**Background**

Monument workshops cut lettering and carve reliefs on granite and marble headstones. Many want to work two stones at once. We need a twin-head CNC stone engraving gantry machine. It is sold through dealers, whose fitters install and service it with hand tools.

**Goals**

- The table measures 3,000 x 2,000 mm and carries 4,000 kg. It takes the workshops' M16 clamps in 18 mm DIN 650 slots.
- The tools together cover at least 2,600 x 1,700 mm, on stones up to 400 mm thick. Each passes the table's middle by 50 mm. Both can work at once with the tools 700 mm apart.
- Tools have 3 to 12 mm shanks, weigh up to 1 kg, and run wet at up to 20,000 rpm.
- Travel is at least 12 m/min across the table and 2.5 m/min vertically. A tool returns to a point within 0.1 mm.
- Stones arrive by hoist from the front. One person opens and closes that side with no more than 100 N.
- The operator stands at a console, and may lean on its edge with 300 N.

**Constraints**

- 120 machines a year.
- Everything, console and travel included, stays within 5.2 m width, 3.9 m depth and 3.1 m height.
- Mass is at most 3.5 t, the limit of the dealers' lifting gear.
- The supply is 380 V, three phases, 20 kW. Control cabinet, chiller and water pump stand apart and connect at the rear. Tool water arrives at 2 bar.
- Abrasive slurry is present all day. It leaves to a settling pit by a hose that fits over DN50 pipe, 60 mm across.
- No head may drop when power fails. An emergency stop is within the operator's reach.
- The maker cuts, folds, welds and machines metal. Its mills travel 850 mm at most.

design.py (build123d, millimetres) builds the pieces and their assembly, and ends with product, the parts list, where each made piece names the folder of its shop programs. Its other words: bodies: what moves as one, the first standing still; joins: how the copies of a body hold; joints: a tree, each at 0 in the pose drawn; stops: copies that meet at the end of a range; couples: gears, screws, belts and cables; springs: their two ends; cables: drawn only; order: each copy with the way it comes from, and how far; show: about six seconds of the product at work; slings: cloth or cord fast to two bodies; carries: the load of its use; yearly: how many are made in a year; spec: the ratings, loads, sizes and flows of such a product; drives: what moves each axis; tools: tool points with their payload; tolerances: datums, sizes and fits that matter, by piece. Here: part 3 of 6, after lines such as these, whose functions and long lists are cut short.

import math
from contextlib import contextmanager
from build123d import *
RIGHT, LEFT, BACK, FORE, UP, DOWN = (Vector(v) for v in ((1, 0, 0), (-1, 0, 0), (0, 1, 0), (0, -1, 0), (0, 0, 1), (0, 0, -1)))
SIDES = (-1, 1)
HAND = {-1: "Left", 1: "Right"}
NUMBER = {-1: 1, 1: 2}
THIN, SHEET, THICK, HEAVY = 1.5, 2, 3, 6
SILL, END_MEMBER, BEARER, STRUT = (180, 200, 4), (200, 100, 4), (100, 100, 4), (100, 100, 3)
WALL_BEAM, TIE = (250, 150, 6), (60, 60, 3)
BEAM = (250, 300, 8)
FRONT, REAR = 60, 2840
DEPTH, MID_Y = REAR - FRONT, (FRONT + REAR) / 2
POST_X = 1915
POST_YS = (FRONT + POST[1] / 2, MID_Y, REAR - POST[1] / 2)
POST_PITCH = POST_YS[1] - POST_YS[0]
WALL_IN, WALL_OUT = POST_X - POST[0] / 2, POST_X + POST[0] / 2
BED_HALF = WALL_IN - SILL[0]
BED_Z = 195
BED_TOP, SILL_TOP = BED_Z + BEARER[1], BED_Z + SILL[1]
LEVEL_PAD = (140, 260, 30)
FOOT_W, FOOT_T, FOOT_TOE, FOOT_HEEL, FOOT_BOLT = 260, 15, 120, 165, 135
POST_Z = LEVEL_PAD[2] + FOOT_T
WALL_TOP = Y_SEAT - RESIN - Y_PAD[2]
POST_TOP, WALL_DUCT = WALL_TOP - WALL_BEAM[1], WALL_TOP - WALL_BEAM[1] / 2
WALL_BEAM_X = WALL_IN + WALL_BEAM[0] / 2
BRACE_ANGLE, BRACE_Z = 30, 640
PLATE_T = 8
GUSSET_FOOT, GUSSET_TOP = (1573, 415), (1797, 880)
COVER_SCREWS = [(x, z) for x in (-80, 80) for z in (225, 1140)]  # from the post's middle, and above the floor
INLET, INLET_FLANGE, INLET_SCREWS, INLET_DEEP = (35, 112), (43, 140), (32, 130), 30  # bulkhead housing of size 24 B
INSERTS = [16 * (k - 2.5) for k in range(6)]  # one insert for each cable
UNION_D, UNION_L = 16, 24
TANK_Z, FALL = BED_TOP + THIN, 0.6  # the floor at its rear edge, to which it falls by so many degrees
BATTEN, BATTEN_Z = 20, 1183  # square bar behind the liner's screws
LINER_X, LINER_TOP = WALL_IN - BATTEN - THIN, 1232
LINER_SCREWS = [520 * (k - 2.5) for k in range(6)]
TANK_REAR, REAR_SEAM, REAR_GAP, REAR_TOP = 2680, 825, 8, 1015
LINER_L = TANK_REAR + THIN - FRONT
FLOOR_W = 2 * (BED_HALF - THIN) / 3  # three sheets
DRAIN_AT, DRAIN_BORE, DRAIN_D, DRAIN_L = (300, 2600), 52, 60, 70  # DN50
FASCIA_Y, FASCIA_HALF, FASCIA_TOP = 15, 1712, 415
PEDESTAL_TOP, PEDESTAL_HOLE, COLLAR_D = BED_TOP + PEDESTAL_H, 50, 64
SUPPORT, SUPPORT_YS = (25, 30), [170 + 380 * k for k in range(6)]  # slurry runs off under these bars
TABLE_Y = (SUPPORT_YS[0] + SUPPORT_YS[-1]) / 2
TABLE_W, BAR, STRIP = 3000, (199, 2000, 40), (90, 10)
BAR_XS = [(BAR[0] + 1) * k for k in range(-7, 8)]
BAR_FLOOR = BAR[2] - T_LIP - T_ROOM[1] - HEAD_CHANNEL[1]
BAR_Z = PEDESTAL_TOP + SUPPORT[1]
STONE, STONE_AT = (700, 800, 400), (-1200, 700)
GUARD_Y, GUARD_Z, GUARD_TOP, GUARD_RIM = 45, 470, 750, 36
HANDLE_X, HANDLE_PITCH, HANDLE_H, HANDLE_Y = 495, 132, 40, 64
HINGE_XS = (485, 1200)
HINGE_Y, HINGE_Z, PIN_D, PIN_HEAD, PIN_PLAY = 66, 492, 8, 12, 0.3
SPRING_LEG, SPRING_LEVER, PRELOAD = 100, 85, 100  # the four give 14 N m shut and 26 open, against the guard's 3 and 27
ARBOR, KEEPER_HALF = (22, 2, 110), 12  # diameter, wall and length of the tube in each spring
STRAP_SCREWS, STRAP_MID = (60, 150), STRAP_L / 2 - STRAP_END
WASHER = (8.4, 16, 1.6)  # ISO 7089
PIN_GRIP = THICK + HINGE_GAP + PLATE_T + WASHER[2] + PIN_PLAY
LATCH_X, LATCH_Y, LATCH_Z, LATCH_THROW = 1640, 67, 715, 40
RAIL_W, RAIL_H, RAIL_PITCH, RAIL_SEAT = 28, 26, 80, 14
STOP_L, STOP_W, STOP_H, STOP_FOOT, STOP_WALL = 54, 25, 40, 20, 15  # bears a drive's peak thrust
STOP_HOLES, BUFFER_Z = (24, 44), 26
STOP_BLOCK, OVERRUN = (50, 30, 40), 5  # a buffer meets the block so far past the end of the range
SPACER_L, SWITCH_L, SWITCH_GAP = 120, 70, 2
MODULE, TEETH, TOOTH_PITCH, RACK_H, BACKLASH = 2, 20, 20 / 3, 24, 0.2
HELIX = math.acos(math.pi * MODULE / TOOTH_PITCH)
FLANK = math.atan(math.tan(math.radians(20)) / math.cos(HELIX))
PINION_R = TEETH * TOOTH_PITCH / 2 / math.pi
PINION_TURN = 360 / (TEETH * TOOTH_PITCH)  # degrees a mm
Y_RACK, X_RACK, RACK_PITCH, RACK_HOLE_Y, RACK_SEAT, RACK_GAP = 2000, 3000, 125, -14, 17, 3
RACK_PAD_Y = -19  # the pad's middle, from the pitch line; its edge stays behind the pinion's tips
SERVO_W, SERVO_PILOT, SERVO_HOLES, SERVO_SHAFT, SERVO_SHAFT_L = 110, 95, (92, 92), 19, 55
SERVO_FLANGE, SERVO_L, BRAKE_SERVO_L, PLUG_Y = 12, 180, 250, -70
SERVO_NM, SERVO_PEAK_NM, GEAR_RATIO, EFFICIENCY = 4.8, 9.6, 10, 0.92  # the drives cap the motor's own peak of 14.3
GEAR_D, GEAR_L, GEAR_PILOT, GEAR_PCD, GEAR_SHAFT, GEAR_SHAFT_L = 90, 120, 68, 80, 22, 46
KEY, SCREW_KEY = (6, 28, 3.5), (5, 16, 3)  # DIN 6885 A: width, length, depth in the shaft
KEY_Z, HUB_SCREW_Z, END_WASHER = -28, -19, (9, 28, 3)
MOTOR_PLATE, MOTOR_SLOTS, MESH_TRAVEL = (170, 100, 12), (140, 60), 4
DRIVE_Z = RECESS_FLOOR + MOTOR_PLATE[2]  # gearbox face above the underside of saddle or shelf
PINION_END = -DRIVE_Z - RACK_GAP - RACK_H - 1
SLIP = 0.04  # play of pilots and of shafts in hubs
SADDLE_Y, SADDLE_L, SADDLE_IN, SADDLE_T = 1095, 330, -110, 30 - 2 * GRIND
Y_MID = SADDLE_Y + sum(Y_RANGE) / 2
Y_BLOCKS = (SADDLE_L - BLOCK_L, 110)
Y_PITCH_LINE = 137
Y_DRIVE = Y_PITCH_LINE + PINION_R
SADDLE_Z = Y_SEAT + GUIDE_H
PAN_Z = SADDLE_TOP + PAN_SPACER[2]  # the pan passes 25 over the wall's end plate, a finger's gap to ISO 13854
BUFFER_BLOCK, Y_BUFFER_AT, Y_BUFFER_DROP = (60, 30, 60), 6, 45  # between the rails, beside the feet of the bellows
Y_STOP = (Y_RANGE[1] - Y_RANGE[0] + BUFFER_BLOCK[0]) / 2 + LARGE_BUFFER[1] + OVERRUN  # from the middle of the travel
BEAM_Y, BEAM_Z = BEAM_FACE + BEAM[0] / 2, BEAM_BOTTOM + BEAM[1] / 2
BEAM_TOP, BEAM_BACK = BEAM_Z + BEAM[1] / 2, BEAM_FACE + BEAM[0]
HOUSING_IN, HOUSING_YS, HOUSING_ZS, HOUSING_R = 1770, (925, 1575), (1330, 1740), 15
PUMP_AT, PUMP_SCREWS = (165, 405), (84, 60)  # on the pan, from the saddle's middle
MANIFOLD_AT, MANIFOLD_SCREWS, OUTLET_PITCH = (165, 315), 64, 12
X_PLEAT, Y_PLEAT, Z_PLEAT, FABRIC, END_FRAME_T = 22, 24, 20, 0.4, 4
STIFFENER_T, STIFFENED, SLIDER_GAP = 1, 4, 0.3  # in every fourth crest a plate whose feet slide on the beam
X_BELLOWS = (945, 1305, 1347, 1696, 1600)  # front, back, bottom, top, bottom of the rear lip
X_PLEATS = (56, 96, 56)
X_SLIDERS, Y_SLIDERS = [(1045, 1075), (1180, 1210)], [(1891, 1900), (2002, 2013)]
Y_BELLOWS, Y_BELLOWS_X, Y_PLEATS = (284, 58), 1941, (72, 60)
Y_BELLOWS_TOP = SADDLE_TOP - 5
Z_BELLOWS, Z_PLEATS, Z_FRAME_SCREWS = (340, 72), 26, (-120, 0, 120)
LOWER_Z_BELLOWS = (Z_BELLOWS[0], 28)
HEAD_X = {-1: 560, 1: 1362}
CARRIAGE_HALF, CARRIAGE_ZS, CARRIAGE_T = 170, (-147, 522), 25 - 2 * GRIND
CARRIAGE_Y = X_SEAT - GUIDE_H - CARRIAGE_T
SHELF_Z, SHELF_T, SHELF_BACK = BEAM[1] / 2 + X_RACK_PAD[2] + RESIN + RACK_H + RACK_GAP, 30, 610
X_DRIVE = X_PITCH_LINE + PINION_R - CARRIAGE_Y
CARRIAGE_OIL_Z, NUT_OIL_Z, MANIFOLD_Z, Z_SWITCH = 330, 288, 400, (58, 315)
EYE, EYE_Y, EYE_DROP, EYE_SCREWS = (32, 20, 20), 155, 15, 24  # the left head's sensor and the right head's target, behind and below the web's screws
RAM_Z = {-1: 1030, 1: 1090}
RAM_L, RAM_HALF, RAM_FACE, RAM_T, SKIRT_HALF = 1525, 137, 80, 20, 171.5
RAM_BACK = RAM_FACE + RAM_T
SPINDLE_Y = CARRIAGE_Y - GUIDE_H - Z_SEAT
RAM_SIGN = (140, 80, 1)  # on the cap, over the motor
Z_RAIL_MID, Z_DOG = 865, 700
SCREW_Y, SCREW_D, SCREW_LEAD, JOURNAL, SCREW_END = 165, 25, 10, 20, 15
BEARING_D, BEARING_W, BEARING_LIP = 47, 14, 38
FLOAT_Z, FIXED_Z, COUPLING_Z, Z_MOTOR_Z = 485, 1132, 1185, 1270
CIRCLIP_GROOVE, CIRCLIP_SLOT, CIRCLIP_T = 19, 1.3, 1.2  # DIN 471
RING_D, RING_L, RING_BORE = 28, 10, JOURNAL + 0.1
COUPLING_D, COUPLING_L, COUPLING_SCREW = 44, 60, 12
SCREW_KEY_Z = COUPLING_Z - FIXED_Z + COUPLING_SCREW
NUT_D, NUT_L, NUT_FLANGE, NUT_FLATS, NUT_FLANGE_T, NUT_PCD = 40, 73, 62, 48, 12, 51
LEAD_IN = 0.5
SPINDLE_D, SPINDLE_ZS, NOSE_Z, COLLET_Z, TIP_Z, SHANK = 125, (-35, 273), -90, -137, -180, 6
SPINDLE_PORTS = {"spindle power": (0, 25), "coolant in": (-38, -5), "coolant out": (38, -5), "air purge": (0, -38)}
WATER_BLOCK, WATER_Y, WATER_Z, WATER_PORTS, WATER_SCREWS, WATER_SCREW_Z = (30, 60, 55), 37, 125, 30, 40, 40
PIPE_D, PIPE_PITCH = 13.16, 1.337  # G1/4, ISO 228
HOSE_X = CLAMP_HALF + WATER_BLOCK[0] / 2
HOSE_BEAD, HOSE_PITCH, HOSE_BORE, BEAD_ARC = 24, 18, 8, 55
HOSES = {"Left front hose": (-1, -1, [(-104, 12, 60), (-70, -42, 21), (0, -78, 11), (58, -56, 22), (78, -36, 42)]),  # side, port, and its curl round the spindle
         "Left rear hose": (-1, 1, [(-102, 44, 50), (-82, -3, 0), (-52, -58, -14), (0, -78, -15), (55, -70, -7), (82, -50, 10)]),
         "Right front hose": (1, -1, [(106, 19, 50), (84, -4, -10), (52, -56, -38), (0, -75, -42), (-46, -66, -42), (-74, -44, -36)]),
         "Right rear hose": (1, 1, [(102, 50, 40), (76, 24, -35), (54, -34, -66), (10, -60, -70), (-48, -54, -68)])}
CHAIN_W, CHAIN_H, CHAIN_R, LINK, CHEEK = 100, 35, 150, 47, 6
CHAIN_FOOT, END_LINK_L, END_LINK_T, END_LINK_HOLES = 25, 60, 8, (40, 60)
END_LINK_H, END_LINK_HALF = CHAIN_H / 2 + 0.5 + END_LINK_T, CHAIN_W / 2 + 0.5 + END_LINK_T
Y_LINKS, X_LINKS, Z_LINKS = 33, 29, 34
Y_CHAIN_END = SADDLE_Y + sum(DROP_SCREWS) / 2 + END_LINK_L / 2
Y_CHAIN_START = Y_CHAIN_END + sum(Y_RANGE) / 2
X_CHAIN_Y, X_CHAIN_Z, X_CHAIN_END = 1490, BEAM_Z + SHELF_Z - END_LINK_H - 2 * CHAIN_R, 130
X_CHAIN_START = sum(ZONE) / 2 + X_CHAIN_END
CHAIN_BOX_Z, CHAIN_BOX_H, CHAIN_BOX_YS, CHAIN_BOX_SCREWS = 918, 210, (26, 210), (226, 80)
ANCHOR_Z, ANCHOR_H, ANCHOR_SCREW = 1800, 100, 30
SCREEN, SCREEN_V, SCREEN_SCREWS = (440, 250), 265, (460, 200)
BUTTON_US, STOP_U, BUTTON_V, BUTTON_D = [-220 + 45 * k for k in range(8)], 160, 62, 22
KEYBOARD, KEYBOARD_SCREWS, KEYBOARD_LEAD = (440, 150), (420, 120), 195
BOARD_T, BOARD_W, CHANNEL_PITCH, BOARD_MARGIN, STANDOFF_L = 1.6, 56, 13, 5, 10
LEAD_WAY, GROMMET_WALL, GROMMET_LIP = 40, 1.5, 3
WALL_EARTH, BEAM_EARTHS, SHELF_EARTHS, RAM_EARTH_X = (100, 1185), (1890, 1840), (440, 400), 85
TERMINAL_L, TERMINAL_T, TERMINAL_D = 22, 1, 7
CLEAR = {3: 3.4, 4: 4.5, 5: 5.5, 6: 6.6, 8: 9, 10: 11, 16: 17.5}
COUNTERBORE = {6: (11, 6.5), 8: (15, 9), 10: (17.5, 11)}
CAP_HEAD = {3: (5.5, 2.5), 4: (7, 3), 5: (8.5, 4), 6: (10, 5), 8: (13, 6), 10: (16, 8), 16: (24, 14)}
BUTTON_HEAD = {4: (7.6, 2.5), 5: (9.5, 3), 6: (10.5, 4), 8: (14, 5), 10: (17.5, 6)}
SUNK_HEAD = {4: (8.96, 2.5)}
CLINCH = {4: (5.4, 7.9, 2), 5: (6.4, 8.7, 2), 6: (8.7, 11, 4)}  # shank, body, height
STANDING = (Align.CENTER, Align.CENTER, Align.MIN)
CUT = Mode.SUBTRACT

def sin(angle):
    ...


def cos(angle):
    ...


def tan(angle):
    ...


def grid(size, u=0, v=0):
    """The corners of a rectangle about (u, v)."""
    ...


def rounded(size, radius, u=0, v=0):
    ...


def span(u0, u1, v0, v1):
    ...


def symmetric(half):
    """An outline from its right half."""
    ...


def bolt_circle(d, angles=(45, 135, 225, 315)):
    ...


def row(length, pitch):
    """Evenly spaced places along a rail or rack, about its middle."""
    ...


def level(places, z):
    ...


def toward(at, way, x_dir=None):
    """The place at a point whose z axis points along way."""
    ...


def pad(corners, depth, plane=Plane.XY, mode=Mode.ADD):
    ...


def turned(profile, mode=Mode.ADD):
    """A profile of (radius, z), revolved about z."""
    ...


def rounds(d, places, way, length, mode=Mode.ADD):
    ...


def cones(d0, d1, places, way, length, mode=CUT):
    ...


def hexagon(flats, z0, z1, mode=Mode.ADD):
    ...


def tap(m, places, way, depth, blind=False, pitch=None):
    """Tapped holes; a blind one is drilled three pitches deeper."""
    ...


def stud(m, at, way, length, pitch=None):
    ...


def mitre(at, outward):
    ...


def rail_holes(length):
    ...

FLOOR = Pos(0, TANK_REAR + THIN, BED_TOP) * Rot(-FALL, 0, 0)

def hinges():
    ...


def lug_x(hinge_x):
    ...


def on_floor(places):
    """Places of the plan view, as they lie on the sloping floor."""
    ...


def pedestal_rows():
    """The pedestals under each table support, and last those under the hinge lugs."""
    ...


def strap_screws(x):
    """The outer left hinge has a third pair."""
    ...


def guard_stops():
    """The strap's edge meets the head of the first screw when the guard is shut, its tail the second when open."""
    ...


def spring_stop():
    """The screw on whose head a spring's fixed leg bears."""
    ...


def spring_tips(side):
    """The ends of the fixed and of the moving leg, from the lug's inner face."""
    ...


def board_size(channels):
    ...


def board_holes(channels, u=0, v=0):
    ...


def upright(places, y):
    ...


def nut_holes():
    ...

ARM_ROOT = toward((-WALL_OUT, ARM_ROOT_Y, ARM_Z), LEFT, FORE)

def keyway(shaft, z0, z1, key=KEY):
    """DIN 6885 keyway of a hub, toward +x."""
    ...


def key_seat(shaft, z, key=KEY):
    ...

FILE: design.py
def make_pinion():
    """Hangs from the gearbox face at z = 0; halfway up the rack a tooth points to -y."""
    base, width = PINION_R * math.cos(FLANK), RACK_H + 2
    low, twist = PINION_END, math.degrees(width * math.tan(HELIX) / PINION_R)

    def flank(tooth, way, radius):
        roll = math.acos(min(base / radius, 1))
        half = (TOOTH_PITCH / 2 - BACKLASH) / 2 / PINION_R + math.tan(FLANK) - FLANK - math.tan(roll) + roll
        angle = 360 * tooth / TEETH - 90 - twist / 2 + way * math.degrees(half)
        return radius * cos(angle), radius * sin(angle)

    root, tip = PINION_R - 1.25 * MODULE, PINION_R + MODULE
    with BuildPart() as part:
        with BuildSketch(Plane.XY.offset(low), mode=Mode.PRIVATE) as teeth:
            with BuildLine():
                for k in range(TEETH):
                    for way in SIDES:
                        ThreePointArc(*[flank(k, way, radius) for radius in (base, PINION_R, tip)])
                    Line(flank(k, -1, tip), flank(k, 1, tip))
                    Polyline(flank(k, 1, base), flank(k, 1, root), flank(k + 1, -1, root), flank(k + 1, -1, base))
            make_face()
        add(Solid.extrude_linear_with_rotation(teeth.sketch.face(), (0, 0, low), (0, 0, width), twist))
        rounds(36, [(0, 0, low + width)], UP, -6 - low - width)
        rounds(GEAR_SHAFT, [(0, 0, 0)], DOWN, -low, CUT)
        keyway(GEAR_SHAFT, low, 0)
        tap(6, [(0, 18, HUB_SCREW_Z)], FORE, 8)
    return part.part


def make_key(key=KEY):
    width, length, _ = key
    with BuildPart() as part:
        with BuildSketch(Plane.YZ):
            SlotOverall(length, width, rotation=90)
        extrude(amount=width)
    return part.part


def make_gearbox_case():
    """Output face on z = 0, motor adapter on top."""
    with BuildPart() as part:
        turned([(0, -4), (GEAR_PILOT / 2 - LEAD_IN, -4), ((GEAR_PILOT - SLIP) / 2, -3.5), ((GEAR_PILOT - SLIP) / 2, 0), (GEAR_D / 2, 0), (GEAR_D / 2, GEAR_L), (0, GEAR_L)])
        pad(rounded((SERVO_W, SERVO_W), 8), 25, Plane.XY.offset(GEAR_L - 25))
        turned([(0, -4), (15.05, -4), (15.05, 25), (35, 25), (35, 60), (20.05, 60), (20.05, GEAR_L - 6), (SERVO_PILOT / 2, GEAR_L - 6), (SERVO_PILOT / 2, GEAR_L), (0, GEAR_L)], CUT)
        tap(6, level(bolt_circle(GEAR_PCD), 0), UP, 12)
        tap(8, level(grid(SERVO_HOLES), GEAR_L), DOWN, 16)
    return part.part


def make_gearbox_output():
    """Planet carrier and output shaft."""
    r = (GEAR_SHAFT - SLIP) / 2
    with BuildPart() as part:
        turned([(0, -GEAR_SHAFT_L), (r - 1, -GEAR_SHAFT_L), (r, 1 - GEAR_SHAFT_L), (r, -6), (15, -6), (15, 25.1), (34, 25.1), (34, 55), (0, 55)])
        add(key_seat(GEAR_SHAFT, KEY_Z) * make_key(), mode=CUT)
        tap(8, [(0, 0, -GEAR_SHAFT_L)], UP, 19)  # DIN 332 DS
    return part.part


def make_gearbox_input():
    """Sun shaft with the keyed sleeve for the motor."""
    with BuildPart() as part:
        turned([(0, 55.1), (24, 55.1), (24, 59.9), (20, 59.9), (20, GEAR_L - 10), (0, GEAR_L - 10)])
        rounds(SERVO_SHAFT, [(0, 0, GEAR_L)], DOWN, SERVO_SHAFT_L + 1, CUT)
        keyway(SERVO_SHAFT, GEAR_L - SERVO_SHAFT_L, GEAR_L)
    return part.part


def servo_plugs(length):
    """Where the power lead and the encoder lead enter their angled plugs."""
    return {"power": (20, PLUG_Y, 55), "encoder": (-20, PLUG_Y, length - 60)}


def make_servo_case(length):
    """Flange on z = 0, then stator, brake if any, and encoder cap."""
    half = SERVO_W / 2
    with BuildPart() as part:
        pad(rounded((SERVO_W, SERVO_W), 6), SERVO_FLANGE)
        pad(symmetric([(25, -half), (half, -25), (half, 25), (25, half)]), length - 35)
        rounds(96, [(0, 0, 0)], UP, length)
        rounds(SERVO_PILOT - SLIP, [(0, 0, 0)], DOWN, 5)
        for x, y, z in servo_plugs(length).values():
            rounds(24, [(x, y, z)], UP, 50)
            rounds(20, [(x, y, z + 37)], BACK, 35)
        rounds(CLEAR[8], level(grid(SERVO_HOLES), 0), UP, SERVO_FLANGE, CUT)
        turned([(0, -5), (10.05, -5), (10.05, 25), (28.5, 25), (28.5, 125), (10.05, 125), (10.05, length - 15), (0, length - 15)], CUT)
    return part.part


def make_servo_rotor(length):
    r = (SERVO_SHAFT - SLIP) / 2
    with BuildPart() as part:
        turned([(0, -SERVO_SHAFT_L), (r - 1, -SERVO_SHAFT_L), (r, 1 - SERVO_SHAFT_L), (r, -5), (10, -5), (10, 25.1), (28, 25.1), (28, 124.9), (10, 124.9), (10, length - 16), (0, length - 16)])
        add(key_seat(SERVO_SHAFT, 3 + KEY[1] / 2 - SERVO_SHAFT_L) * make_key())
    return part.part


def make_ball_screw():
    """From the shoulder under the fixed bearings."""
    low, top, r = FLOAT_Z - FIXED_Z, COUPLING_Z - FIXED_Z + 23, (SCREW_END - SLIP) / 2
    thread = 2 * BEARING_W + RING_L - 1
    with BuildPart() as part:
        turned([(0, low - 18), (JOURNAL / 2 - 1, low - 18), (JOURNAL / 2, low - 17), (JOURNAL / 2, low), (SCREW_D / 2, low), (SCREW_D / 2, 0), (JOURNAL / 2, 0),
                (JOURNAL / 2, thread), (r, thread), (r, top - 1), (r - 1, top), (0, top)])
        stud(JOURNAL, (0, 0, thread), UP, 14, pitch=1)
        turned(span(CIRCLIP_GROOVE / 2, JOURNAL, low - BEARING_W - CIRCLIP_SLOT, low - BEARING_W), CUT)
        add(key_seat(SCREW_END, SCREW_KEY_Z, SCREW_KEY) * make_key(SCREW_KEY), mode=CUT)
    return part.part


def make_ball_nut():
    with BuildPart() as part:
        turned([(SCREW_D / 2 + 0.05, -NUT_L), (NUT_D / 2 - 1, -NUT_L), ((NUT_D - SLIP) / 2, 1 - NUT_L), ((NUT_D - SLIP) / 2, 0), (NUT_FLANGE / 2, 0),
                (NUT_FLANGE / 2, NUT_FLANGE_T), (SCREW_D / 2 + 0.05, NUT_FLANGE_T)])
        Box(NUT_FLANGE + 1, NUT_FLATS, 3 * NUT_L, mode=Mode.INTERSECT)
        rounds(7, [(0, NUT_FLATS / 2, NUT_FLANGE_T / 2)], BACK, 6)
        rounds(CLEAR[6], level(nut_holes(), 0), UP, NUT_FLANGE_T, CUT)
    return part.part


def make_ring(bore, outside, width):
    with BuildPart() as part:
        turned(span(bore / 2, outside / 2, 0, width))
    return part.part


def make_lock_nut():
    """Slotted for a hook spanner; its own screw locks it on the thread."""
    with BuildPart() as part:
        rounds(35, [(0, 0, 0)], UP, 10)
        with PolarLocations(17.5, 4):
            Box(4, 5, 10, align=STANDING, mode=CUT)
        tap(JOURNAL, [(0, 0, 0)], UP, 10, pitch=1)
    return part.part


def coupling_screws():
    """Height of each set screw, and the radius on which it bears."""
    return [(COUPLING_SCREW, (SCREW_END - SLIP) / 2), (COUPLING_L - COUPLING_SCREW, (SERVO_SHAFT - SLIP) / 2)]


def make_coupling():
    r = COUPLING_D / 2
    with BuildPart() as part:
        turned([(SCREW_END / 2, 0), (r, 0), (r, 24), (r - 3, 24), (r - 3, 36), (r, 36), (r, COUPLING_L), (SERVO_SHAFT / 2, COUPLING_L), (SERVO_SHAFT / 2, 27), (SCREW_END / 2, 27)])
        keyway(SCREW_END, 0, 27, SCREW_KEY)
        keyway(SERVO_SHAFT, 27, COUPLING_L)
        tap(6, [(0, r, z) for z, _ in coupling_screws()], FORE, r - 6)
    return part.part


# ---------------------------------------------------------------- bought spindle and services

def make_spindle_case():
    """Water jacket, labyrinth nose, and the plug and fittings on top."""
    (low, high), r = SPINDLE_ZS, (SPINDLE_D - SLIP) / 2
    with BuildPart() as part:
        turned([(0, NOSE_Z), (34, NOSE_Z), (38, NOSE_Z + 4), (38, -62), (50, -58), (50, low), (r - 2, low), (r, low + 2), (r, high - 2), (r - 2, high), (0, high)])
        turned([(0, NOSE_Z), (17.55, NOSE_Z), (17.55, 20), (30.5, 20), (30.5, 200), (12.55, 200), (12.55, 250), (0, 250)], CUT)
        for port, at in SPINDLE_PORTS.items():
            rounds(30 if port == "spindle power" else 14, level([at], high), UP, 35)
    return part.part


def make_spindle_rotor():
    """Shaft with its ER20 taper (DIN 6499) and spanner flats."""
    end = COLLET_Z + 8
    with BuildPart() as part:
        turned([(0, end + 14), (15, end + 14), (15, NOSE_Z - 2), (17.5, NOSE_Z - 2), (17.5, 20.1), (30, 20.1), (30, 199.9), (12.5, 199.9), (12.5, 249), (0, 249)])
        stud(25, (0, 0, end), UP, 14, pitch=1.5)
        turned([(0, end), (10, end), (10 - 25 * tan(8), end + 25), (0, end + 25)], CUT)
        for way in SIDES:
            pad(grid((4, 30), way * 15.5), 12, Plane.XY.offset(end + 19), CUT)
    return part.part


def make_collet():
    with BuildPart() as part:
        turned([(SHANK / 2, -5), (10, -5), (10, 0), (10 - 24 * tan(8), 24), (SHANK / 2, 24)])
    return part.part


def make_collet_nut():
    with BuildPart() as part:
        hexagon(30, 0, 10)
        rounds(34, [(0, 0, 10)], UP, 10)
        rounds(16, [(0, 0, 0)], UP, 3, CUT)
        tap(25, [(0, 0, 20)], DOWN, 17, pitch=1.5)
    return part.part


def make_engraving_bit():
    length = COLLET_Z + 30 - TIP_Z
    with BuildPart() as part:
        turned([(0, 0), (0.2, 0), (SHANK / 2, 12), (SHANK / 2, length), (0, length)])
    return part.part

def hose_root(hose):
    side, port, _ = HOSES[hose]
    return Vector(side * HOSE_X, WATER_Y + port * WATER_PORTS / 2, WATER_Z)


def hose_line(hose):
    points = [Vector(at) - hose_root(hose) for at in HOSES[hose][2]]
    with BuildLine() as path:
        Spline(Vector(), *points, tangents=(DOWN, points[-1] - points[-2]))
    return path.edge()


def hose_beads(hose):
    """The place of each ball joint along a hose."""
    line = hose_line(hose)
    runs = [k * HOSE_PITCH / line.length for k in range(1, int(line.length / HOSE_PITCH) - 1)]
    return [toward(line @ run, line % run) for run in runs]


def make_jointed_hose(hose):
    line, beads = hose_line(hose), hose_beads(hose)
    with BuildPart() as part:
        with Locations(*beads):
            Sphere(HOSE_BEAD / 2, -BEAD_ARC, BEAD_ARC)
        rounds(15, [(0, 0, 0)], DOWN, HOSE_PITCH)
        hexagon(17, -4, 0)
        with BuildSketch():
            Circle(HOSE_BORE / 2)
        sweep(path=line, mode=CUT)
        stud(PIPE_D, (0, 0, 0), UP, 9, PIPE_PITCH)
        rounds(HOSE_BORE - 1, [(0, 0, 0)], UP, 9, CUT)
    return part.part


def make_nozzle():
    root = HOSE_BEAD / 2 * sin(BEAD_ARC)
    with BuildPart() as part:
        turned([(HOSE_BORE / 2, root), (8, root), (9, root + 6), (3.5, root + 30), (2, root + 30)])
    return part.part


def make_push_fitting():
    with BuildPart() as part:
        stud(PIPE_D, (0, 0, 0), DOWN, 9, PIPE_PITCH)
        hexagon(17, 0, 12)
        rounds(14, [(0, 0, 12)], UP, 8)
        rounds(6, [(0, 0, -9)], UP, 29, CUT)
    return part.part


def make_screw_plug():
    with BuildPart() as part:
        stud(8, (0, 0, 0), DOWN, 8, pitch=1)
        rounds(12, [(0, 0, 0)], UP, 4)
        hexagon(4, 0.5, 4, CUT)
    return part.part


def bellows(fold, length, pleats, pleat, feet=()):
    """Pleated cloth along z; fold(depth) gives the line of a crease that lies so deep under the crests. Stiffeners carry it on their feet."""
    with BuildPart() as part:
        sections = []
        for k in range(2 * pleats + 1):
            depth = (pleat - FABRIC) * (k % 2)
            sections.append(Face(Wire.make_polygon(level(fold(depth) + fold(depth + FABRIC)[::-1], length * k / 2 / pleats))))
        loft(sections, ruled=True, clean=False)
        if feet:
            crests = [Plane.XY.offset(length * k / pleats - STIFFENER_T / 2) for k in range(STIFFENED, pleats, STIFFENED)]
            with BuildSketch(*crests):
                for corners in (fold(pleat) + fold(FABRIC / 2)[::-1], *feet):
                    Polygon(*corners, align=None)
            extrude(amount=STIFFENER_T, dir=UP, clean=False)
    return part.part


def x_bellows_ends():
    """Left and right end of the three runs on the beam."""
    stops = [-HOUSING_IN, -HEAD_X[-1] - CARRIAGE_HALF, -HEAD_X[-1] + CARRIAGE_HALF, HEAD_X[1] - CARRIAGE_HALF, HEAD_X[1] + CARRIAGE_HALF, HOUSING_IN]
    return list(zip(stops[::2], stops[1::2]))


def y_bellows_ends():
    return [(FRONT, SADDLE_Y - SADDLE_L / 2), (SADDLE_Y + SADDLE_L / 2, REAR)]


def make_x_bellows(run):
    front, back, bottom, top, lip = (size - middle for size, middle in zip(X_BELLOWS, (BEAM_Y, BEAM_Y, BEAM_Z, BEAM_Z, BEAM_Z)))
    start, end = x_bellows_ends()[run]
    feet = [span(y0 - BEAM_Y, y1 - BEAM_Y, BEAM[1] / 2 + SLIDER_GAP, top - X_PLEAT) for y0, y1 in X_SLIDERS]
    return bellows(lambda d: [(front + d, bottom), (front + d, top - d), (back - d, top - d), (back - d, lip)], end - start - 2 * END_FRAME_T, X_PLEATS[run], X_PLEAT, feet)


def make_y_bellows(run):
    (start, end), half = y_bellows_ends()[run], Y_BELLOWS[0] / 2
    feet = [span(x0 - Y_BELLOWS_X, x1 - Y_BELLOWS_X, WALL_TOP + SLIDER_GAP - Y_BELLOWS_TOP, -Y_PLEAT) for x0, x1 in Y_SLIDERS]
    return bellows(lambda d: symmetric([(d - half, -Y_BELLOWS[1]), (d - half, -d)]), end - start - 2 * END_FRAME_T, Y_PLEATS[run], Y_PLEAT, feet)


def z_bellows(size, gap):
    return bellows(lambda d: symmetric([(size[0] / 2 - d, 0), (size[0] / 2 - d, size[1] - d)]), gap - 2 * END_FRAME_T, Z_PLEATS, Z_PLEAT)


def make_z_bellows(side):
    return z_bellows(Z_BELLOWS, RAM_Z[side] + RAM_L - BEAM_Z - CARRIAGE_ZS[1])


def make_lower_z_bellows(side):
    return z_bellows(LOWER_Z_BELLOWS, BEAM_Z + CARRIAGE_ZS[0] - RAM_Z[side])


def chain_leg(links, lead):
    """The straight length from the fixed end to the loop, when the moving end is lead nearer to the loop."""
    return (links * LINK - math.pi * CHAIN_R + lead) / 2


def make_drag_chain(links, lead):
    """Runs from its fixed end along +x, loops upward and comes back."""
    leg = chain_leg(links, lead)

    def pin(k):
        run = min(max(k * LINK, CHAIN_H / 2), links * LINK - CHAIN_H / 2)
        turn = min(max(run - leg, 0) / CHAIN_R, math.pi)
        return Vector(min(run, leg) + CHAIN_R * math.sin(turn) - max(run - leg - math.pi * CHAIN_R, 0), CHAIN_R * (1 - math.cos(turn)))

    chords = [(pin(k), pin(k + 1) - pin(k)) for k in range(links)]
    places = [Location(a + d / 2, math.degrees(math.atan2(d.Y, d.X))) for a, d in chords]
    with BuildPart() as part:
        for layer in (0, 1):
            with BuildSketch(Plane.XZ.offset(CHAIN_W / 2 - CHEEK + layer * CHEEK / 2)):
                for place, (_, chord) in list(zip(places, chords))[layer::2]:
                    with Locations(place):
                        SlotCenterToCenter(chord.length, CHAIN_H - 1)
            extrude(amount=CHEEK / 2)
        mirror(about=Plane.XZ)
        with BuildSketch(Plane.XZ):
            with Locations(*places[1:]), GridLocations(0, CHAIN_H - 6, 1, 2):
                Rectangle(16, 4)
            with Locations((CHAIN_FOOT, 0)), GridLocations(0, CHAIN_H - 6, 1, 2):
                Rectangle(24, 6)
        extrude(amount=(CHAIN_W - CHEEK) / 2 + 1, both=True)
        for way in SIDES:
            tap(5, [(CHAIN_FOOT, end * END_LINK_HOLES[1] / 2, way * CHAIN_H / 2) for end in SIDES], DOWN * way, 6)
    return part.part


def y_chain():
    return Y_LINKS, Y_CHAIN_START - Y_CHAIN_END


def x_chain(side):
    return X_LINKS, X_CHAIN_START - HEAD_X[side] - X_CHAIN_END


def z_chain(side):
    return Z_LINKS, RAM_Z[side] + CHAIN_BOX_Z - END_LINK_L / 2 - ANCHOR_Z + CHAIN_FOOT


def make_chain_end_link():
    """The bracket at a chain's moving end, which laps the last link."""
    inner, outer = END_LINK_HALF - END_LINK_T, END_LINK_HALF
    with BuildPart() as part:
        pad(symmetric([(outer, END_LINK_H), (outer, -12), (inner, -12), (inner, END_LINK_H - END_LINK_T)]), END_LINK_L, Plane.YZ.offset(-END_LINK_L / 2))
        tap(5, level(grid(END_LINK_HOLES), END_LINK_H), DOWN, END_LINK_T)
        for way in SIDES:
            tap(5, [(end * END_LINK_HOLES[0] / 2, way * outer, 0) for end in SIDES], FORE * way, END_LINK_T)
    return part.part


def make_levelling_pad():
    with BuildPart() as part:
        pad(rounded(LEVEL_PAD, 8, v=FOOT_HEEL - LEVEL_PAD[1] / 2 - 10), LEVEL_PAD[2])
        tap(16, [(0, FOOT_BOLT, LEVEL_PAD[2])], DOWN, 25)
    return part.part


def make_buffer(d, length):
    with BuildPart() as part:
        turned([(0, 0), (d / 2, 0), (d / 2, length, 3), (0, length)])
        stud(8, (0, 0, 0), DOWN, 10)
    return part.part


def make_hex_spacer(length):
    with BuildPart() as part:
        hexagon(13, 0, length)
        stud(8, (0, 0, 0), DOWN, 14)
        tap(8, [(0, 0, length)], DOWN, 14)
    return part.part


def make_home_switch():
    """M12 barrel with its sensing face on z = 0."""
    with BuildPart() as part:
        stud(12, (0, 0, 0), DOWN, SWITCH_L, pitch=1)
    return part.part


def make_collision_sensor():
    with BuildPart() as part:
        pad(rounded(EYE, 2), EYE[2])
        rounds(8, [(EYE[0] / 2, 0, EYE_DROP)], RIGHT, 2)
        rounds(CLEAR[3], [(end * EYE_SCREWS / 2, 0, 0) for end in SIDES], UP, EYE[2], CUT)
    return part.part


def make_lubricator():
    with BuildPart() as part:
        pad(rounded((100, 80), 5), 5)
        turned([(0, 0), (36, 0), (36, 150), (0, 150)])
        pad(rounded((70, 76), 6), 55, Plane.XY.offset(150))
        rounds(32, [(0, 0, 205)], UP, 12)
        rounds(10, [(end * 15, -38, 175) for end in SIDES], FORE, 10)
        rounds(CLEAR[5], level(grid(PUMP_SCREWS), 0), UP, 5, CUT)
    return part.part


OIL_OUTLETS = [k * OUTLET_PITCH for k in (-2, -1, 1, 2)]


def make_oil_manifold(front, back=()):
    with BuildPart() as part:
        Box(80, 20, 16, align=STANDING)
        rounds(9, [*[(x, -22, 8) for x in front], *[(x, 0, 8) for x in back]], BACK, 22)
        rounds(9, [(0, 0, 16)], UP, 12)
        rounds(CLEAR[5], [(end * MANIFOLD_SCREWS / 2, 0, 0) for end in SIDES], UP, 16, CUT)
    return part.part


def make_inlet_connector():
    """Bulkhead housing with six keyed inserts; the panel lies under z = 0."""
    with BuildPart() as part:
        pad(rounded(INLET_FLANGE, 4), 8)
        pad(rounded((INLET_FLANGE[0], INLET[1] + 8), 5), 28)
        pad(rounded((INLET[0] - 1, INLET[1] - 1), 4), INLET_DEEP, Plane.XY.offset(-INLET_DEEP))
        pad(rounded(INLET, 3), 15, Plane.XY.offset(13), CUT)
        with Locations(*[(0, y, 13) for y in INSERTS]):
            Box(30, 14, 12, align=STANDING)
        tap(4, level(grid(INLET_SCREWS), 0), UP, 8)
    return part.part


def make_bulkhead_union():
    with BuildPart() as part:
        stud(UNION_D, (0, 0, 0), DOWN, UNION_L, pitch=1)
        hexagon(19, 0, 6)
        rounds(14, [(0, 0, 6)], UP, 12)
        rounds(6, [(0, 0, -UNION_L)], UP, UNION_L + 18, CUT)
    return part.part


def make_grommet(hole, t, blind=False):
    """Lines a round hole in a sheet that lies on z = 0."""
    with BuildPart() as part:
        turned(span(hole / 2 - GROMMET_WALL, hole / 2 + GROMMET_LIP, -GROMMET_WALL, t + GROMMET_WALL))
        turned(span(hole / 2, hole, 0, t), CUT)
        if blind:
            rounds(hole, [(0, 0, t)], UP, GROMMET_WALL)
    return part.part


def make_edge_trim(size, radius, t, notch=False):
    """Lines a window, or a notch in the edge y = 0."""
    def edge(offset):
        return rounded((size[0] + 2 * offset, size[1] * (1 + notch) + 2 * offset), radius + offset)

    with BuildPart() as part:
        pad(edge(0), t)
        for z in (-GROMMET_WALL, t):
            pad(edge(GROMMET_LIP), GROMMET_WALL, Plane.XY.offset(z))
        pad(edge(-GROMMET_WALL), t + 2 * GROMMET_WALL, Plane.XY.offset(-GROMMET_WALL), CUT)
        if notch:
            mitre((0, 0, 0), FORE)
    return part.part


def make_earth_terminal():
    with BuildPart() as part:
        pad(span(0, 12, -2.5, 2.5), TERMINAL_T)
        rounds(12, [(0, 0, 0)], UP, TERMINAL_T)
        rounds(TERMINAL_D, [(TERMINAL_L, 0, TERMINAL_D / 2 + 0.2)], LEFT, TERMINAL_L - 10)
        rounds(6.4, [(0, 0, 0)], UP, TERMINAL_T, CUT)
    return part.part


def make_ram_sign():
    """Calls for the ram to be propped before its motor, and the brake in it, come off."""
    with BuildPart() as part:
        pad(rounded(RAM_SIGN, 5), RAM_SIGN[2])
    return part.part


def make_handle():
    half = HANDLE_PITCH / 2
    with BuildPart() as part:
        pad(symmetric([(half - 2, HANDLE_H, 10), (half + 11, 0), (half - 11, 0), (half - 15, HANDLE_H - 10, 6)]), 22, Plane.XZ.offset(-11))
        tap(6, [(end * half, 0, 0) for end in SIDES], UP, 12)
    return part.part


def make_latch_case():
    """A weld-on barrel along x, slotted for the knob."""
    with BuildPart() as part:
        pad(span(-45, 45, GUARD_Y + SHEET - LATCH_Y, 9), 18, Plane.XY.offset(-9))
        rounds(10.2, [(-45, 0, 0)], RIGHT, 90, CUT)
        pad(span(17 - LATCH_THROW, 23, 0, 9), 6.2, Plane.XY.offset(-3.1), CUT)
    return part.part


def make_latch_bolt():
    with BuildPart() as part:
        rounds(10, [(-5, 0, 0)], RIGHT, 105)
        chamfer(part.edges().sort_by(Axis.X)[-1], 2)
        rounds(6, [(20, 0, 0)], BACK, 25)
        rounds(14, [(20, 22, 0)], BACK, 10)
    return part.part


def make_screen():
    with BuildPart() as part:
        pad(rounded((SCREEN[0] + 36, SCREEN[1] + 24), 4), 7)
        pad(grid((SCREEN[0] - 4, SCREEN[1] - 6)), 1, Plane.XY.offset(6), CUT)
        pad(grid(SCREEN), 32, Plane.XY.offset(-32))
        tap(4, level(grid(SCREEN_SCREWS), 0), UP, 6.5)
    return part.part


def make_keyboard():
    with BuildPart() as part:
        pad(rounded(KEYBOARD, 6), 4)
        with BuildSketch(Plane.XY.offset(4)):
            with GridLocations(25, 25, 15, 5):
                Rectangle(20, 20)
        extrude(amount=2)
        rounds(CLEAR[4], level(grid(KEYBOARD_SCREWS), 0), UP, 4, CUT)
    return part.part


def make_button(head, height):
    """A 22 mm panel device with its contact block."""
    with BuildPart() as part:
        turned([(0, 0), (14.5, 0), (14.5, 7), (9, 7), (9, height - 8), (head / 2, height - 8), (head / 2, height, 4), (0, height)])
        stud(BUTTON_D, (0, 0, 0), DOWN, 16, pitch=1)
        rounds(19, [(0, 0, -16)], DOWN, 22)
    return part.part


def make_board(channels):
    with BuildPart() as part:
        Box(*board_size(channels), BOARD_T, align=STANDING)
        rounds(3.2, level(board_holes(channels), 0), UP, BOARD_T, CUT)
    return part.part


def make_stone():
    with BuildPart() as part:
        Box(*STONE, align=STANDING)
    return part.part


# ---------------------------------------------------------------- fasteners

def screw(m, length, head, key, depth):
    top = head[-1][1]
    with BuildPart() as part:
        turned([(0, -length), (m / 2 - 0.5, -length), (m / 2, 0.5 - length), *head, (0, top)])
        hexagon(key, top - depth, top, CUT)
    return part.part


def make_cap_screw(m, length):
    d, key = CAP_HEAD[m]
    return screw(m, length, [(m / 2, 0), (d / 2, 0), (d / 2, m)], key, 0.55 * m)


def make_button_screw(m, length):
    d, key = BUTTON_HEAD[m]
    return screw(m, length, [(m / 2, 0), (d / 2, 0), (0.45 * d, 0.22 * m), (0.4 * m, 0.55 * m)], key, 0.33 * m)


def make_sunk_screw(m, length):
    d, key = SUNK_HEAD[m]
    return screw(m, length, [(m / 2, (m - d) / 2), (d / 2, 0)], key, 0.44 * m)


def make_set_screw(m, length):
    return screw(m, length, [(m / 2, 0)], m / 2, 0.39 * length)


def make_thin_nut(m, flats, height):
    with BuildPart() as part:
        hexagon(flats, 0, height)
        tap(m, [(0, 0, 0)], UP, height, pitch=1)
    return part.part


def make_locking_nut():
    with BuildPart() as part:
        hexagon(10, 0, 5.2)
        cones(9.4, 8, [(0, 0, 5.2)], UP, 1.8, Mode.ADD)
        rounds(6, [(0, 0, 0)], UP, 7, CUT)
    return part.part


def make_clinch_nut(m):
    shank, body, height = CLINCH[m]
    with BuildPart() as part:
        turned([(m / 2, -0.9), (shank / 2, -0.9), (shank / 2, 0), (body / 2, 0), (body / 2, height), (m / 2, height)])
    return part.part


def make_dowel(d, length):
    with BuildPart() as part:
        Cylinder(d / 2, length, align=STANDING)
        chamfer(part.edges().filter_by(GeomType.CIRCLE), d / 10)
    return part.part


def make_clip(groove, outside, thickness, mouth):
    with BuildPart() as part:
        turned(span(groove / 2, outside / 2, 0, thickness))
        pad(span(0, outside, -mouth / 2, mouth / 2), thickness, mode=CUT)
    return part.part


# ---------------------------------------------------------------- places and order of assembly

PLACES, BODIES, JOINS, JOINTS, COUPLES, DRIVES, SPRINGS, CABLES, THREADS = {}, {"frame": []}, [], [], [], [], [], [], {}
BENCHES = [[]]
HERE = Location()
HOIST = 3000
FROM_BEHIND = [BACK * 1000, UP * HOIST]


def spot(frame, at=(0, 0, 0)):
    return (frame * Pos(*at)).position


def aim(frame, way):
    return spot(frame, way) - frame.position


def xyz(vector):
    return [round(value, 4) for value in Vector(vector)]


def facing(at, way):
    """An upright place that looks along way."""
    return toward(at, way, UP.cross(way))


def half_turn(side):
    return 90 - 90 * side


def place(piece, body, at):
    PLACES.setdefault(piece, []).append(at)
    name = f"{piece}-{len(PLACES[piece])}"
    BODIES.setdefault(body, []).append(name)
    return name


def step(names, way=UP, travel=300, path=None):
    BENCHES[-1].append({"put": names, **({"path": [xyz(move) for move in path]} if path else {"from": xyz(way), "travel": travel})})


def fit(piece, body, at, way=UP, travel=300, path=None, **joins):
    """Puts one copy in, from way or along path, and joins it to others: weld=[...]."""
    name = place(piece, body, at)
    step([name], way, travel, path)
    JOINS.extend([name, other, how] for how, others in joins.items() for other in others)
    return name


def unit(parts, at, way, travel=300):
    """Puts the parts of one bought unit in together."""
    names = [place(piece, body, at) for piece, body in parts]
    step(names, way, travel)
    return names


def screws(piece, body, frame, places, way):
    """Drives a pattern of screws along way; places lie under their heads."""
    step([place(piece, body, frame * toward(at, -way)) for at in places], aim(frame, -way), int(piece.rpartition("x")[2]) + 15)


def pressed(piece, body, frame, places, way, into, travel=30):
    """Presses dowels, clinch nuts or standoffs in from way."""
    names = [place(piece, body, frame * toward(at, way)) for at in places]
    step(names, aim(frame, way), travel)
    JOINS.extend([name, into, "press"] for name in names)


def mould(piece, body, at, on):
    """Pours a seat, which bonds to the steel under it."""
    name = place(piece, body, at)
    BENCHES[-1].append({"put": [name], "in_place": "poured"})
    JOINS.append([name, on, "glue"])


def mould_seats(axis, body, rail_pad, rack_pad):
    for kind, size in (("rail", rail_pad), ("rack", rack_pad)):
        for k, at in enumerate(PLACES[f"{axis} {kind} pad"]):
            mould(f"{axis} {kind} seat", body, at * Pos(0, 0, size[2]), f"{axis} {kind} pad-{k + 1}")


@contextmanager
def bench(name, way=UP, travel=600, path=None):
    """What is fitted inside is built aside, and then goes in as one."""
    BENCHES.append([])
    yield
    steps = BENCHES.pop()
    BENCHES[-1].append({"group": name, "steps": steps})
    step([f"@{name}"], way, travel, path)


def joint(name, kind, on, moves, at, axis, **more):
    JOINTS.append({"name": name, "type": kind, "on": on, "moves": moves, "at": xyz(at), "axis": xyz(axis), **more})


def couple(follows, drive, ratio, between):
    COUPLES.append({"follows": follows, "drive": drive, "ratio": ratio, "between": between, "unit": True})


def saddle_frame(side, y=SADDLE_Y, z=SADDLE_Z):
    return Pos(side * POST_X, y, z) * Rot(0, 0, -90 * side)


def carriage_frame(side):
    return Pos(side * HEAD_X[side], CARRIAGE_Y, BEAM_Z)


def ram_frame(side):
    return Pos(side * HEAD_X[side], SPINDLE_Y, RAM_Z[side])


def on_pan(side, at, z=0):
    return Pos(side * (POST_X + at[0]), SADDLE_Y + at[1], PAN_Z + THICK + z)


def y_drive_frame(side):
    return saddle_frame(side) * Pos(0, Y_DRIVE, DRIVE_Z)


def x_drive_frame(side):
    return carriage_frame(side) * Pos(0, X_DRIVE, SHELF_Z + DRIVE_Z)


def z_motor_frame(side):
    return ram_frame(side) * Pos(0, SCREW_Y, Z_MOTOR_Z) * Rot(0, 0, 90 * side)


def carriage_manifold(side):
    return carriage_frame(side) * facing((0, CARRIAGE_T, MANIFOLD_Z), BACK)


def earth_points(side):
    """The earth screws of frame, bridge, carriage and ram; x points along each terminal."""
    n, out = NUMBER[side], RIGHT * side
    return {"frame": [toward((side * (Y_BELLOWS_X + WALL_EARTH[0]), REAR + PLATE_T, WALL_EARTH[1]), BACK, DOWN)],
            "bridge": [toward((side * x, BEAM_BACK, BEAM_Z), BACK, DOWN) for x in BEAM_EARTHS],
            f"carriage {n}": [carriage_frame(side) * toward((side * CARRIAGE_HALF, y, SHELF_Z + SHELF_T / 2), out, way) for y, way in zip(SHELF_EARTHS, (BACK, UP))],
            f"ram {n}": [ram_frame(side) * toward((side * RAM_EARTH_X, RAM_BACK, Z_DOG), BACK, UP)]}


def earth(side, body):
    for at in earth_points(side)[body]:
        fit("Earth terminal", body, at, aim(at, UP), 30)
        screws("Button screw M6x10", body, at, [(0, 0, TERMINAL_T)], DOWN)


def foot_frame(side, y):
    return Pos(side * POST_X, y) * Rot(0, 0, 90 if not side else 180 * (y > MID_Y))


def weld_frame():
    """The MAG-welded bed and walls, stress-relieved before their seats are moulded."""
    along_y, legs, sills, posts = Rot(0, 0, 90), [], {}, {}
    for side in (-1, 0, 1):
        for y in POST_YS:
            plate = fit("Foot plate", "frame", foot_frame(side, y) * Pos(0, 0, LEVEL_PAD[2]))
            if side:
                posts.setdefault(side, []).append(fit("Wall post", "frame", Pos(side * POST_X, y, POST_Z) * Rot(0, 0, half_turn(side)), weld=[plate]))
            else:
                legs.append(fit("Centre leg", "frame", Pos(0, y, (POST_Z + BED_Z) / 2) * Rot(0, 90, 0), weld=[plate]))
    fit("Console pad", "frame", ARM_ROOT, LEFT, weld=posts[-1][:1])
    keels = [fit("Keel", "frame", Pos(0, POST_YS[k] + POST_PITCH / 2, BED_Z - STRUT[1] / 2) * along_y, weld=legs[k:k + 2]) for k in (0, 1)]
    for side in SIDES:
        sills[side] = fit("Side sill", "frame", Pos(side * (BED_HALF + SILL[0] / 2), MID_Y, BED_Z + SILL[1] / 2) * along_y, UP, HOIST, weld=posts[side])
    bed_z = (BED_Z + BED_TOP) / 2
    ends = [fit("End member", "frame", Pos(0, POST_YS[k], bed_z), UP, HOIST, weld=[*sills.values(), legs[k]]) for k in (0, 2)]
    for y in SUPPORT_YS[1:]:
        fit("Bearer", "frame", Pos(0, y, bed_z), UP, HOIST, weld=[*sills.values(), keels[y > MID_Y]])
    fit("Rear tie", "frame", Pos(0, TANK_REAR + THIN + TIE[0] / 2, REAR_SEAM), BACK, weld=[posts[side][2] for side in SIDES])
    for side in SIDES:
        for k in (0, 1):
            at = Pos(side * POST_X, POST_YS[k] + POST_PITCH / 2, BRACE_Z) * Rot(0, 0, 90 + 180 * k) * Rot(0, -BRACE_ANGLE, 0)
            fit("Wall brace", "frame", at, RIGHT * side, weld=posts[side][k:k + 2])
        beam = fit(f"{HAND[side]} wall beam", "frame", Pos(side * WALL_BEAM_X, MID_Y, WALL_DUCT), weld=posts[side])
        fit("Gusset", "frame", Pos(side * WALL_IN, FRONT - PLATE_T / 2, BED_Z) * Rot(0, 0, half_turn(side)), FORE, weld=[posts[side][0], sills[side], ends[0]])
        top = saddle_frame(side, Y_MID, WALL_TOP)
        fit("Y rack pad", "frame", top * Pos(0, Y_PITCH_LINE + RACK_PAD_Y), weld=[beam])
        for end in SIDES:
            fit("Stop block", "frame", top * Pos(end * (Y_STOP + STOP_BLOCK[0] / 2), Y_BUFFER_AT, STOP_BLOCK[2] / 2), weld=[beam])
        for end in SIDES:
            fit("Y rail pad", "frame", top * Pos(0, -end * Y_BLOCKS[1] / 2), weld=[beam])
        for y, way, post in ((FRONT, FORE, posts[side][0]), (REAR, BACK, posts[side][2])):
            at = facing(Vector(side * Y_BELLOWS_X, y, Y_BELLOWS_TOP) + (way + BACK * side) * PLATE_T / 2, FORE * side)
            plate = fit("Wall end plate", "frame", at, way, weld=[beam])
            for x, z in COVER_SCREWS:
                fit("Cover boss", "frame", toward((side * POST_X + x, y, z), way), way, weld=[plate if z > POST_TOP else post])


def build_frame():
    feet = [foot_frame(side, y) for side in (-1, 0, 1) for y in POST_YS]
    step([place("Levelling pad", "frame", foot) for foot in feet])
    with bench("bed and walls"):
        weld_frame()
    for foot in feet:
        way_out = [RIGHT * math.copysign(400, foot.position.X)] if foot.position.X else [LEFT * 100, FORE * (REAR + 200)]
        fit("Cap screw M16x35", "frame", foot * Pos(0, FOOT_BOLT, POST_Z), path=[UP * 50, *way_out])


def build_tank():
    """TIG-welded in the frame, with 309L filler where stainless meets mild steel.
    A collar is welded round each pedestal at the height of the fall. The floor lies on the collars, and is sealed to them round its holes."""
    end_member, tie, rows, collars = "End member-2", "Rear tie-1", [], {}
    members = ["End member-1", *[f"Bearer-{k}" for k in range(1, len(SUPPORT_YS))], "End member-1"]
    for places, member in zip(pedestal_rows(), members):
        rows.append([place("Pedestal", "frame", Pos(*at, BED_TOP)) for at in places])
        rings = [place("Floor collar", "frame", FLOOR * Pos(*at, -SHEET)) for at in on_floor(places)]
        step(rows[-1])
        step(rings)
        for (x, _), pedestal, ring in zip(places, rows[-1], rings):
            JOINS.extend([[pedestal, member, "weld"], [ring, pedestal, "weld"]])
            collars.setdefault(round(x / FLOOR_W), []).append(ring)
    with bench("drained floor", UP, HOIST):
        middle = fit("Middle floor", "frame", FLOOR)
        fit("Drain spigot", "frame", FLOOR * Pos(*on_floor([DRAIN_AT])[0]), DOWN, weld=[middle])
    JOINS.extend([middle, other, "weld"] for other in (end_member, *collars[0]))
    fascias, backs, boards = [], [], []
    for side in SIDES:
        turn, flip, gusset, beam = Rot(0, 0, half_turn(side)), Rot(0, half_turn(side), 0), f"Gusset-{NUMBER[side]}", f"{HAND[side]} wall beam-1"
        floor = fit("Outer floor", "frame", FLOOR * Pos(0, 0, THIN / 2) * flip, UP, HOIST, weld=[middle, end_member, *collars[side]])
        corner = fit("Tank corner", "frame", Pos(side * GUSSET_FOOT[0], FRONT, (BED_TOP + FASCIA_TOP) / 2) * flip, UP, HOIST, weld=[floor, gusset])
        ledges, flashings = [], []
        for k in (1, 3):
            at = Pos(side * BED_HALF, FRONT + k * (TANK_REAR - FRONT) / 4, SILL_TOP) * turn
            ledges.append(fit("Tank ledge", "frame", at, UP, HOIST, weld=[floor, *(ledges or [gusset, corner])]))
        fascias.append(fit(f"{HAND[side]} fascia", "frame", Pos(0, FASCIA_Y, BED_Z), FORE, weld=[floor, middle, gusset, corner, *fascias]))
        backs.append(fit("Rear liner", "frame", Pos(0, TANK_REAR + THIN / 2, TANK_Z) * turn, UP, HOIST, weld=[floor, middle, ledges[1], tie, *backs]))
        boards.append(fit("Rear splash board", "frame", Pos(side * LINER_X / 2, TANK_REAR + THIN, REAR_SEAM + REAR_GAP / 2), UP, HOIST, weld=[tie, *boards]))
        fit("Liner batten", "frame", Pos(side * (WALL_IN - BATTEN / 2), FRONT + LINER_L / 2, BATTEN_Z) * turn, weld=[beam])
        at = Pos(side * LINER_X, FRONT + LINER_L / 2) * turn
        liner = fit("Side liner", "frame", at * Pos(0, 0, SILL_TOP + THIN), UP, HOIST, weld=[*ledges, gusset, backs[-1], boards[-1]])
        screws("Button screw M5x10", "frame", at, [(0, y, BATTEN_Z) for y in LINER_SCREWS], RIGHT)
        for end in SIDES:
            flashings.append(fit("Liner flashing", "frame", at * Pos(0, end * LINER_L / 4, LINER_TOP), weld=[liner, *flashings]))
    for y, pedestals in zip(SUPPORT_YS, rows):
        fit("Table support", "frame", Pos(0, y, PEDESTAL_TOP), UP, HOIST, weld=pedestals)
    for (side, x), pedestal in zip(hinges(), rows[-1]):
        lug = fit("Hinge lug", "frame", lug_frame(side, x), weld=[pedestal])
        fit("Spring arbor", "frame", toward(spring_frame(side, x).position, LEFT * side), LEFT * side, 30, weld=[lug])


def strip_xs(bar_x):
    return [bar_x + end * (BAR[0] - STRIP[0]) / 2 for end in SIDES]


def build_table():
    """The machine skims the strips itself, and again when they are worn."""
    bars = [place("Table bar", "frame", Pos(x, TABLE_Y, BAR_Z)) for x in BAR_XS]
    step(bars, UP, HOIST)
    screws("Cap screw M8x20", "frame", HERE, [(x, y, BAR_Z + BAR_FLOOR) for x in BAR_XS for y in SUPPORT_YS], DOWN)
    strips = {place("Table strip", "frame", Pos(x, TABLE_Y, BAR_Z + BAR[2])): bar for bar, bar_x in zip(bars, BAR_XS) for x in strip_xs(bar_x)}
    step(list(strips), UP, HOIST)
    JOINS.extend([strip, bar, "glue"] for strip, bar in strips.items())


def lug_frame(side, x):
    return Pos(side * lug_x(x), HINGE_Y, HINGE_Z)


def spring_frame(side, x):
    return lug_frame(side, x) * Pos(-side * PLATE_T / 2, 0)


def build_guard():
    for side, x in hinges():
        at = spring_frame(side, x)
        fixed, moving = (xyz(spot(at, tip)) for tip in spring_tips(side))
        spring = fit(f"{HAND[side]} guard spring", "frame", at, LEFT * side, ARBOR[2] + 10)
        SPRINGS.append({"copy": spring, "from": ["frame", fixed], "to": ["guard", moving]})
    halves = []
    with bench("guard"):
        for side in SIDES:
            halves.append(fit(f"{HAND[side]} guard", "guard", Pos(0, GUARD_Y, GUARD_Z), RIGHT * side, weld=halves[:1]))
        for side, half in zip(SIDES, halves):
            at, name = Pos(side * LATCH_X, LATCH_Y, LATCH_Z) * Rot(0, half_turn(side), 0), f"{HAND[side].lower()} bolt"
            case, _ = unit([("Latch case", "guard"), ("Latch bolt", name)], at, BACK)
            JOINS.append([case, half, "weld"])
            joint(name, "slide", "guard", name, at.position, LEFT * side, range=[0, LATCH_THROW])
            for x in HINGE_XS:
                fit("Spring keeper", "guard", spring_frame(side, x) * Pos(*spring_tips(side)[1][:2], SPRING_LEVER - HEAVY / 2), BACK, weld=[half])
        for side in SIDES:
            at = Pos(side * HANDLE_X, HANDLE_Y, GUARD_TOP)
            fit("Handle", "guard", at)
            screws("Button screw M6x10", "guard", at, [(end * HANDLE_PITCH / 2, 0, -SHEET) for end in SIDES], UP)
        for side, x in hinges():
            fit("Hinge strap", "guard", Pos(side * x, GUARD_Y + SHEET, HINGE_Z + STRAP_MID) * Rot(0, half_turn(-side), 0), BACK)
            screws("Button screw M6x12", "guard", HERE, upright(strap_screws(side * x), GUARD_Y), BACK)
            step([place("Locking nut M6", "guard", toward(at, BACK)) for at in upright(strap_screws(side * x), GUARD_Y + SHEET + THICK)], BACK, 30)
    for side, x in hinges():
        at = facing(spring_frame(side, x).position, RIGHT * side)
        pin = fit("Hinge pin", "frame", at, LEFT * side, ARBOR[2] + 30)
        fit("Hinge shim", "frame", at * Pos(0, 0, PIN_GRIP - WASHER[2]), RIGHT * side, 10)  # left out where a lug stands wide
        fit("E-clip", "frame", at * Pos(0, 0, PIN_GRIP + 0.05) * Rot(0, 0, -90), UP, 30, snap=[pin])
        screws("Cap screw M8x8", "frame", lug_frame(side, x), [(side * PLATE_T / 2, y, z) for y, z in guard_stops()], LEFT * side)
        screws("Cap screw M8x8", "frame", spring_frame(side, x), [(0, *spring_stop())], RIGHT * side)
    # The springs keep the guard upright when its bolts are drawn, and carry it as it is lowered on to its stops
    joint("guard", "hinge", "frame", "guard", (0, HINGE_Y, HINGE_Z), RIGHT, range=[0, 90], holds_by="hand", after={"left bolt": LATCH_THROW, "right bolt": LATCH_THROW})


def lay_rail(piece, length, body, at):
    fit(piece, body, at, aim(at, UP))
    screws("Cap screw M8x30", body, at, level(rail_holes(length), RAIL_SEAT), DOWN)


def lay_rack(piece, length, body, at):
    rack = fit(piece, body, at)
    screws("Cap screw M6x30", body, at, [(x, RACK_HOLE_Y, RACK_SEAT) for x in row(length, RACK_PITCH)], DOWN)
    return rack

def end_stop(body, at, spacer):
    """A rubber buffer on its bracket; it looks toward -x. Between the heads two small ones on spacers share the blow."""
    face = at * toward((0, 0, BUFFER_Z), LEFT)
    with bench(f"stop {len(PLACES.get('Stop bracket', [])) + 1}", aim(at, UP), 60):
        fit("Stop bracket", body, at)
        if spacer:
            fit("Hex spacer", body, face, aim(at, LEFT), 30)
        fit("Buffer" if spacer else "Large buffer", body, face * Pos(0, 0, SPACER_L * spacer), aim(at, LEFT), 30)
    screws("Cap screw M8x35", body, at, [(x, 0, STOP_FOOT) for x in STOP_HOLES], DOWN)


def home_switch(body, face, way, nut_seat, nut_way):
    """An inductive switch, screwed in to its gap and locked by a nut."""
    fit("Home switch", body, toward(face, way), nut_way, SWITCH_L + 10)
    fit("Switch nut", body, toward(nut_seat, nut_way), nut_way, SWITCH_L + 10)


def drive_set(name, axis, body, at, rack, rack_at, travel):
    """Servo, gearbox and pinion on their plate. The rack lies toward -y of at."""
    rotor, output = f"{name} rotor", f"{name} pinion"
    mesh = at * Rot(0, 0, (-PINION_TURN * (at.position - rack_at.position).dot(aim(at, RIGHT))) % (360 / TEETH))
    motor = at * Pos(0, 0, GEAR_L)
    with bench(f"{name} drive"):
        fit("Motor plate", body, at)
        case, sun, shaft = place("Gearbox case", body, at), place("Gearbox input", rotor, at), place("Gearbox output", output, mesh)
        step([case, sun, shaft])
        screws("Cap screw M6x16", body, at, level(bolt_circle(GEAR_PCD), COUNTERBORE[6][1] - MOTOR_PLATE[2]), UP)
        fit("Key", output, mesh * key_seat(GEAR_SHAFT, KEY_Z), aim(mesh, RIGHT))
        pinion = fit("Pinion", output, mesh, DOWN)
        fit("End washer", output, mesh * toward((0, 0, PINION_END), DOWN), DOWN)  # takes the thrust of the helical teeth
        screws("Button screw M8x25", output, mesh, [(0, 0, PINION_END - END_WASHER[2])], UP)
        screws("Set screw M6x8", output, mesh, [(0, (GEAR_SHAFT - SLIP) / 2 + 8, HUB_SCREW_Z)], FORE)
        stator, spindle = unit([("Servo stator", body), ("Servo rotor", rotor)], motor, UP)
        screws("Cap screw M8x25", body, motor, level(grid(SERVO_HOLES), SERVO_FLANGE), DOWN)
    screws("Set screw M8x16", body, at, [(0, MOTOR_PLATE[1] / 2 + 16, -MOTOR_PLATE[2] / 2)], FORE)
    step([place("Washer M8", body, at * Pos(*slot)) for slot in grid(MOTOR_SLOTS)], UP, 40)
    screws("Cap screw M8x25", body, at, level(grid(MOTOR_SLOTS), WASHER[2]), DOWN)
    for turning in (output, rotor):
        joint(turning, "hinge", body, turning, at.position, UP)
    couple(output, axis, -PINION_TURN * round(aim(at, RIGHT).dot(travel)), [pinion, rack])
    couple(rotor, output, GEAR_RATIO, [sun, shaft])
    thrust = 1000 * GEAR_RATIO * EFFICIENCY / PINION_R
    DRIVES.append({"joint": axis, "by": [stator, spindle], "rated": round(SERVO_NM * thrust), "peak": round(SERVO_PEAK_NM * thrust), "speed": 250, "brake": False})


def bellows_frame(piece, body, at, holes, face=UP, path=None):
    frame = fit(piece, body, at, aim(at, face), 40, path)
    screws("Countersunk screw M4x10", body, at, holes, -face)
    return frame


def hang_chain(piece, body, at, foot, path=None):
    """Screws a chain's fixed end down; foot is the height of the screws' heads."""
    fit(piece, body, at, UP, 600, path)
    screws("Button screw M5x8", body, at, [(CHAIN_FOOT, end * END_LINK_HOLES[1] / 2, foot) for end in SIDES], DOWN if foot > 0 else UP)
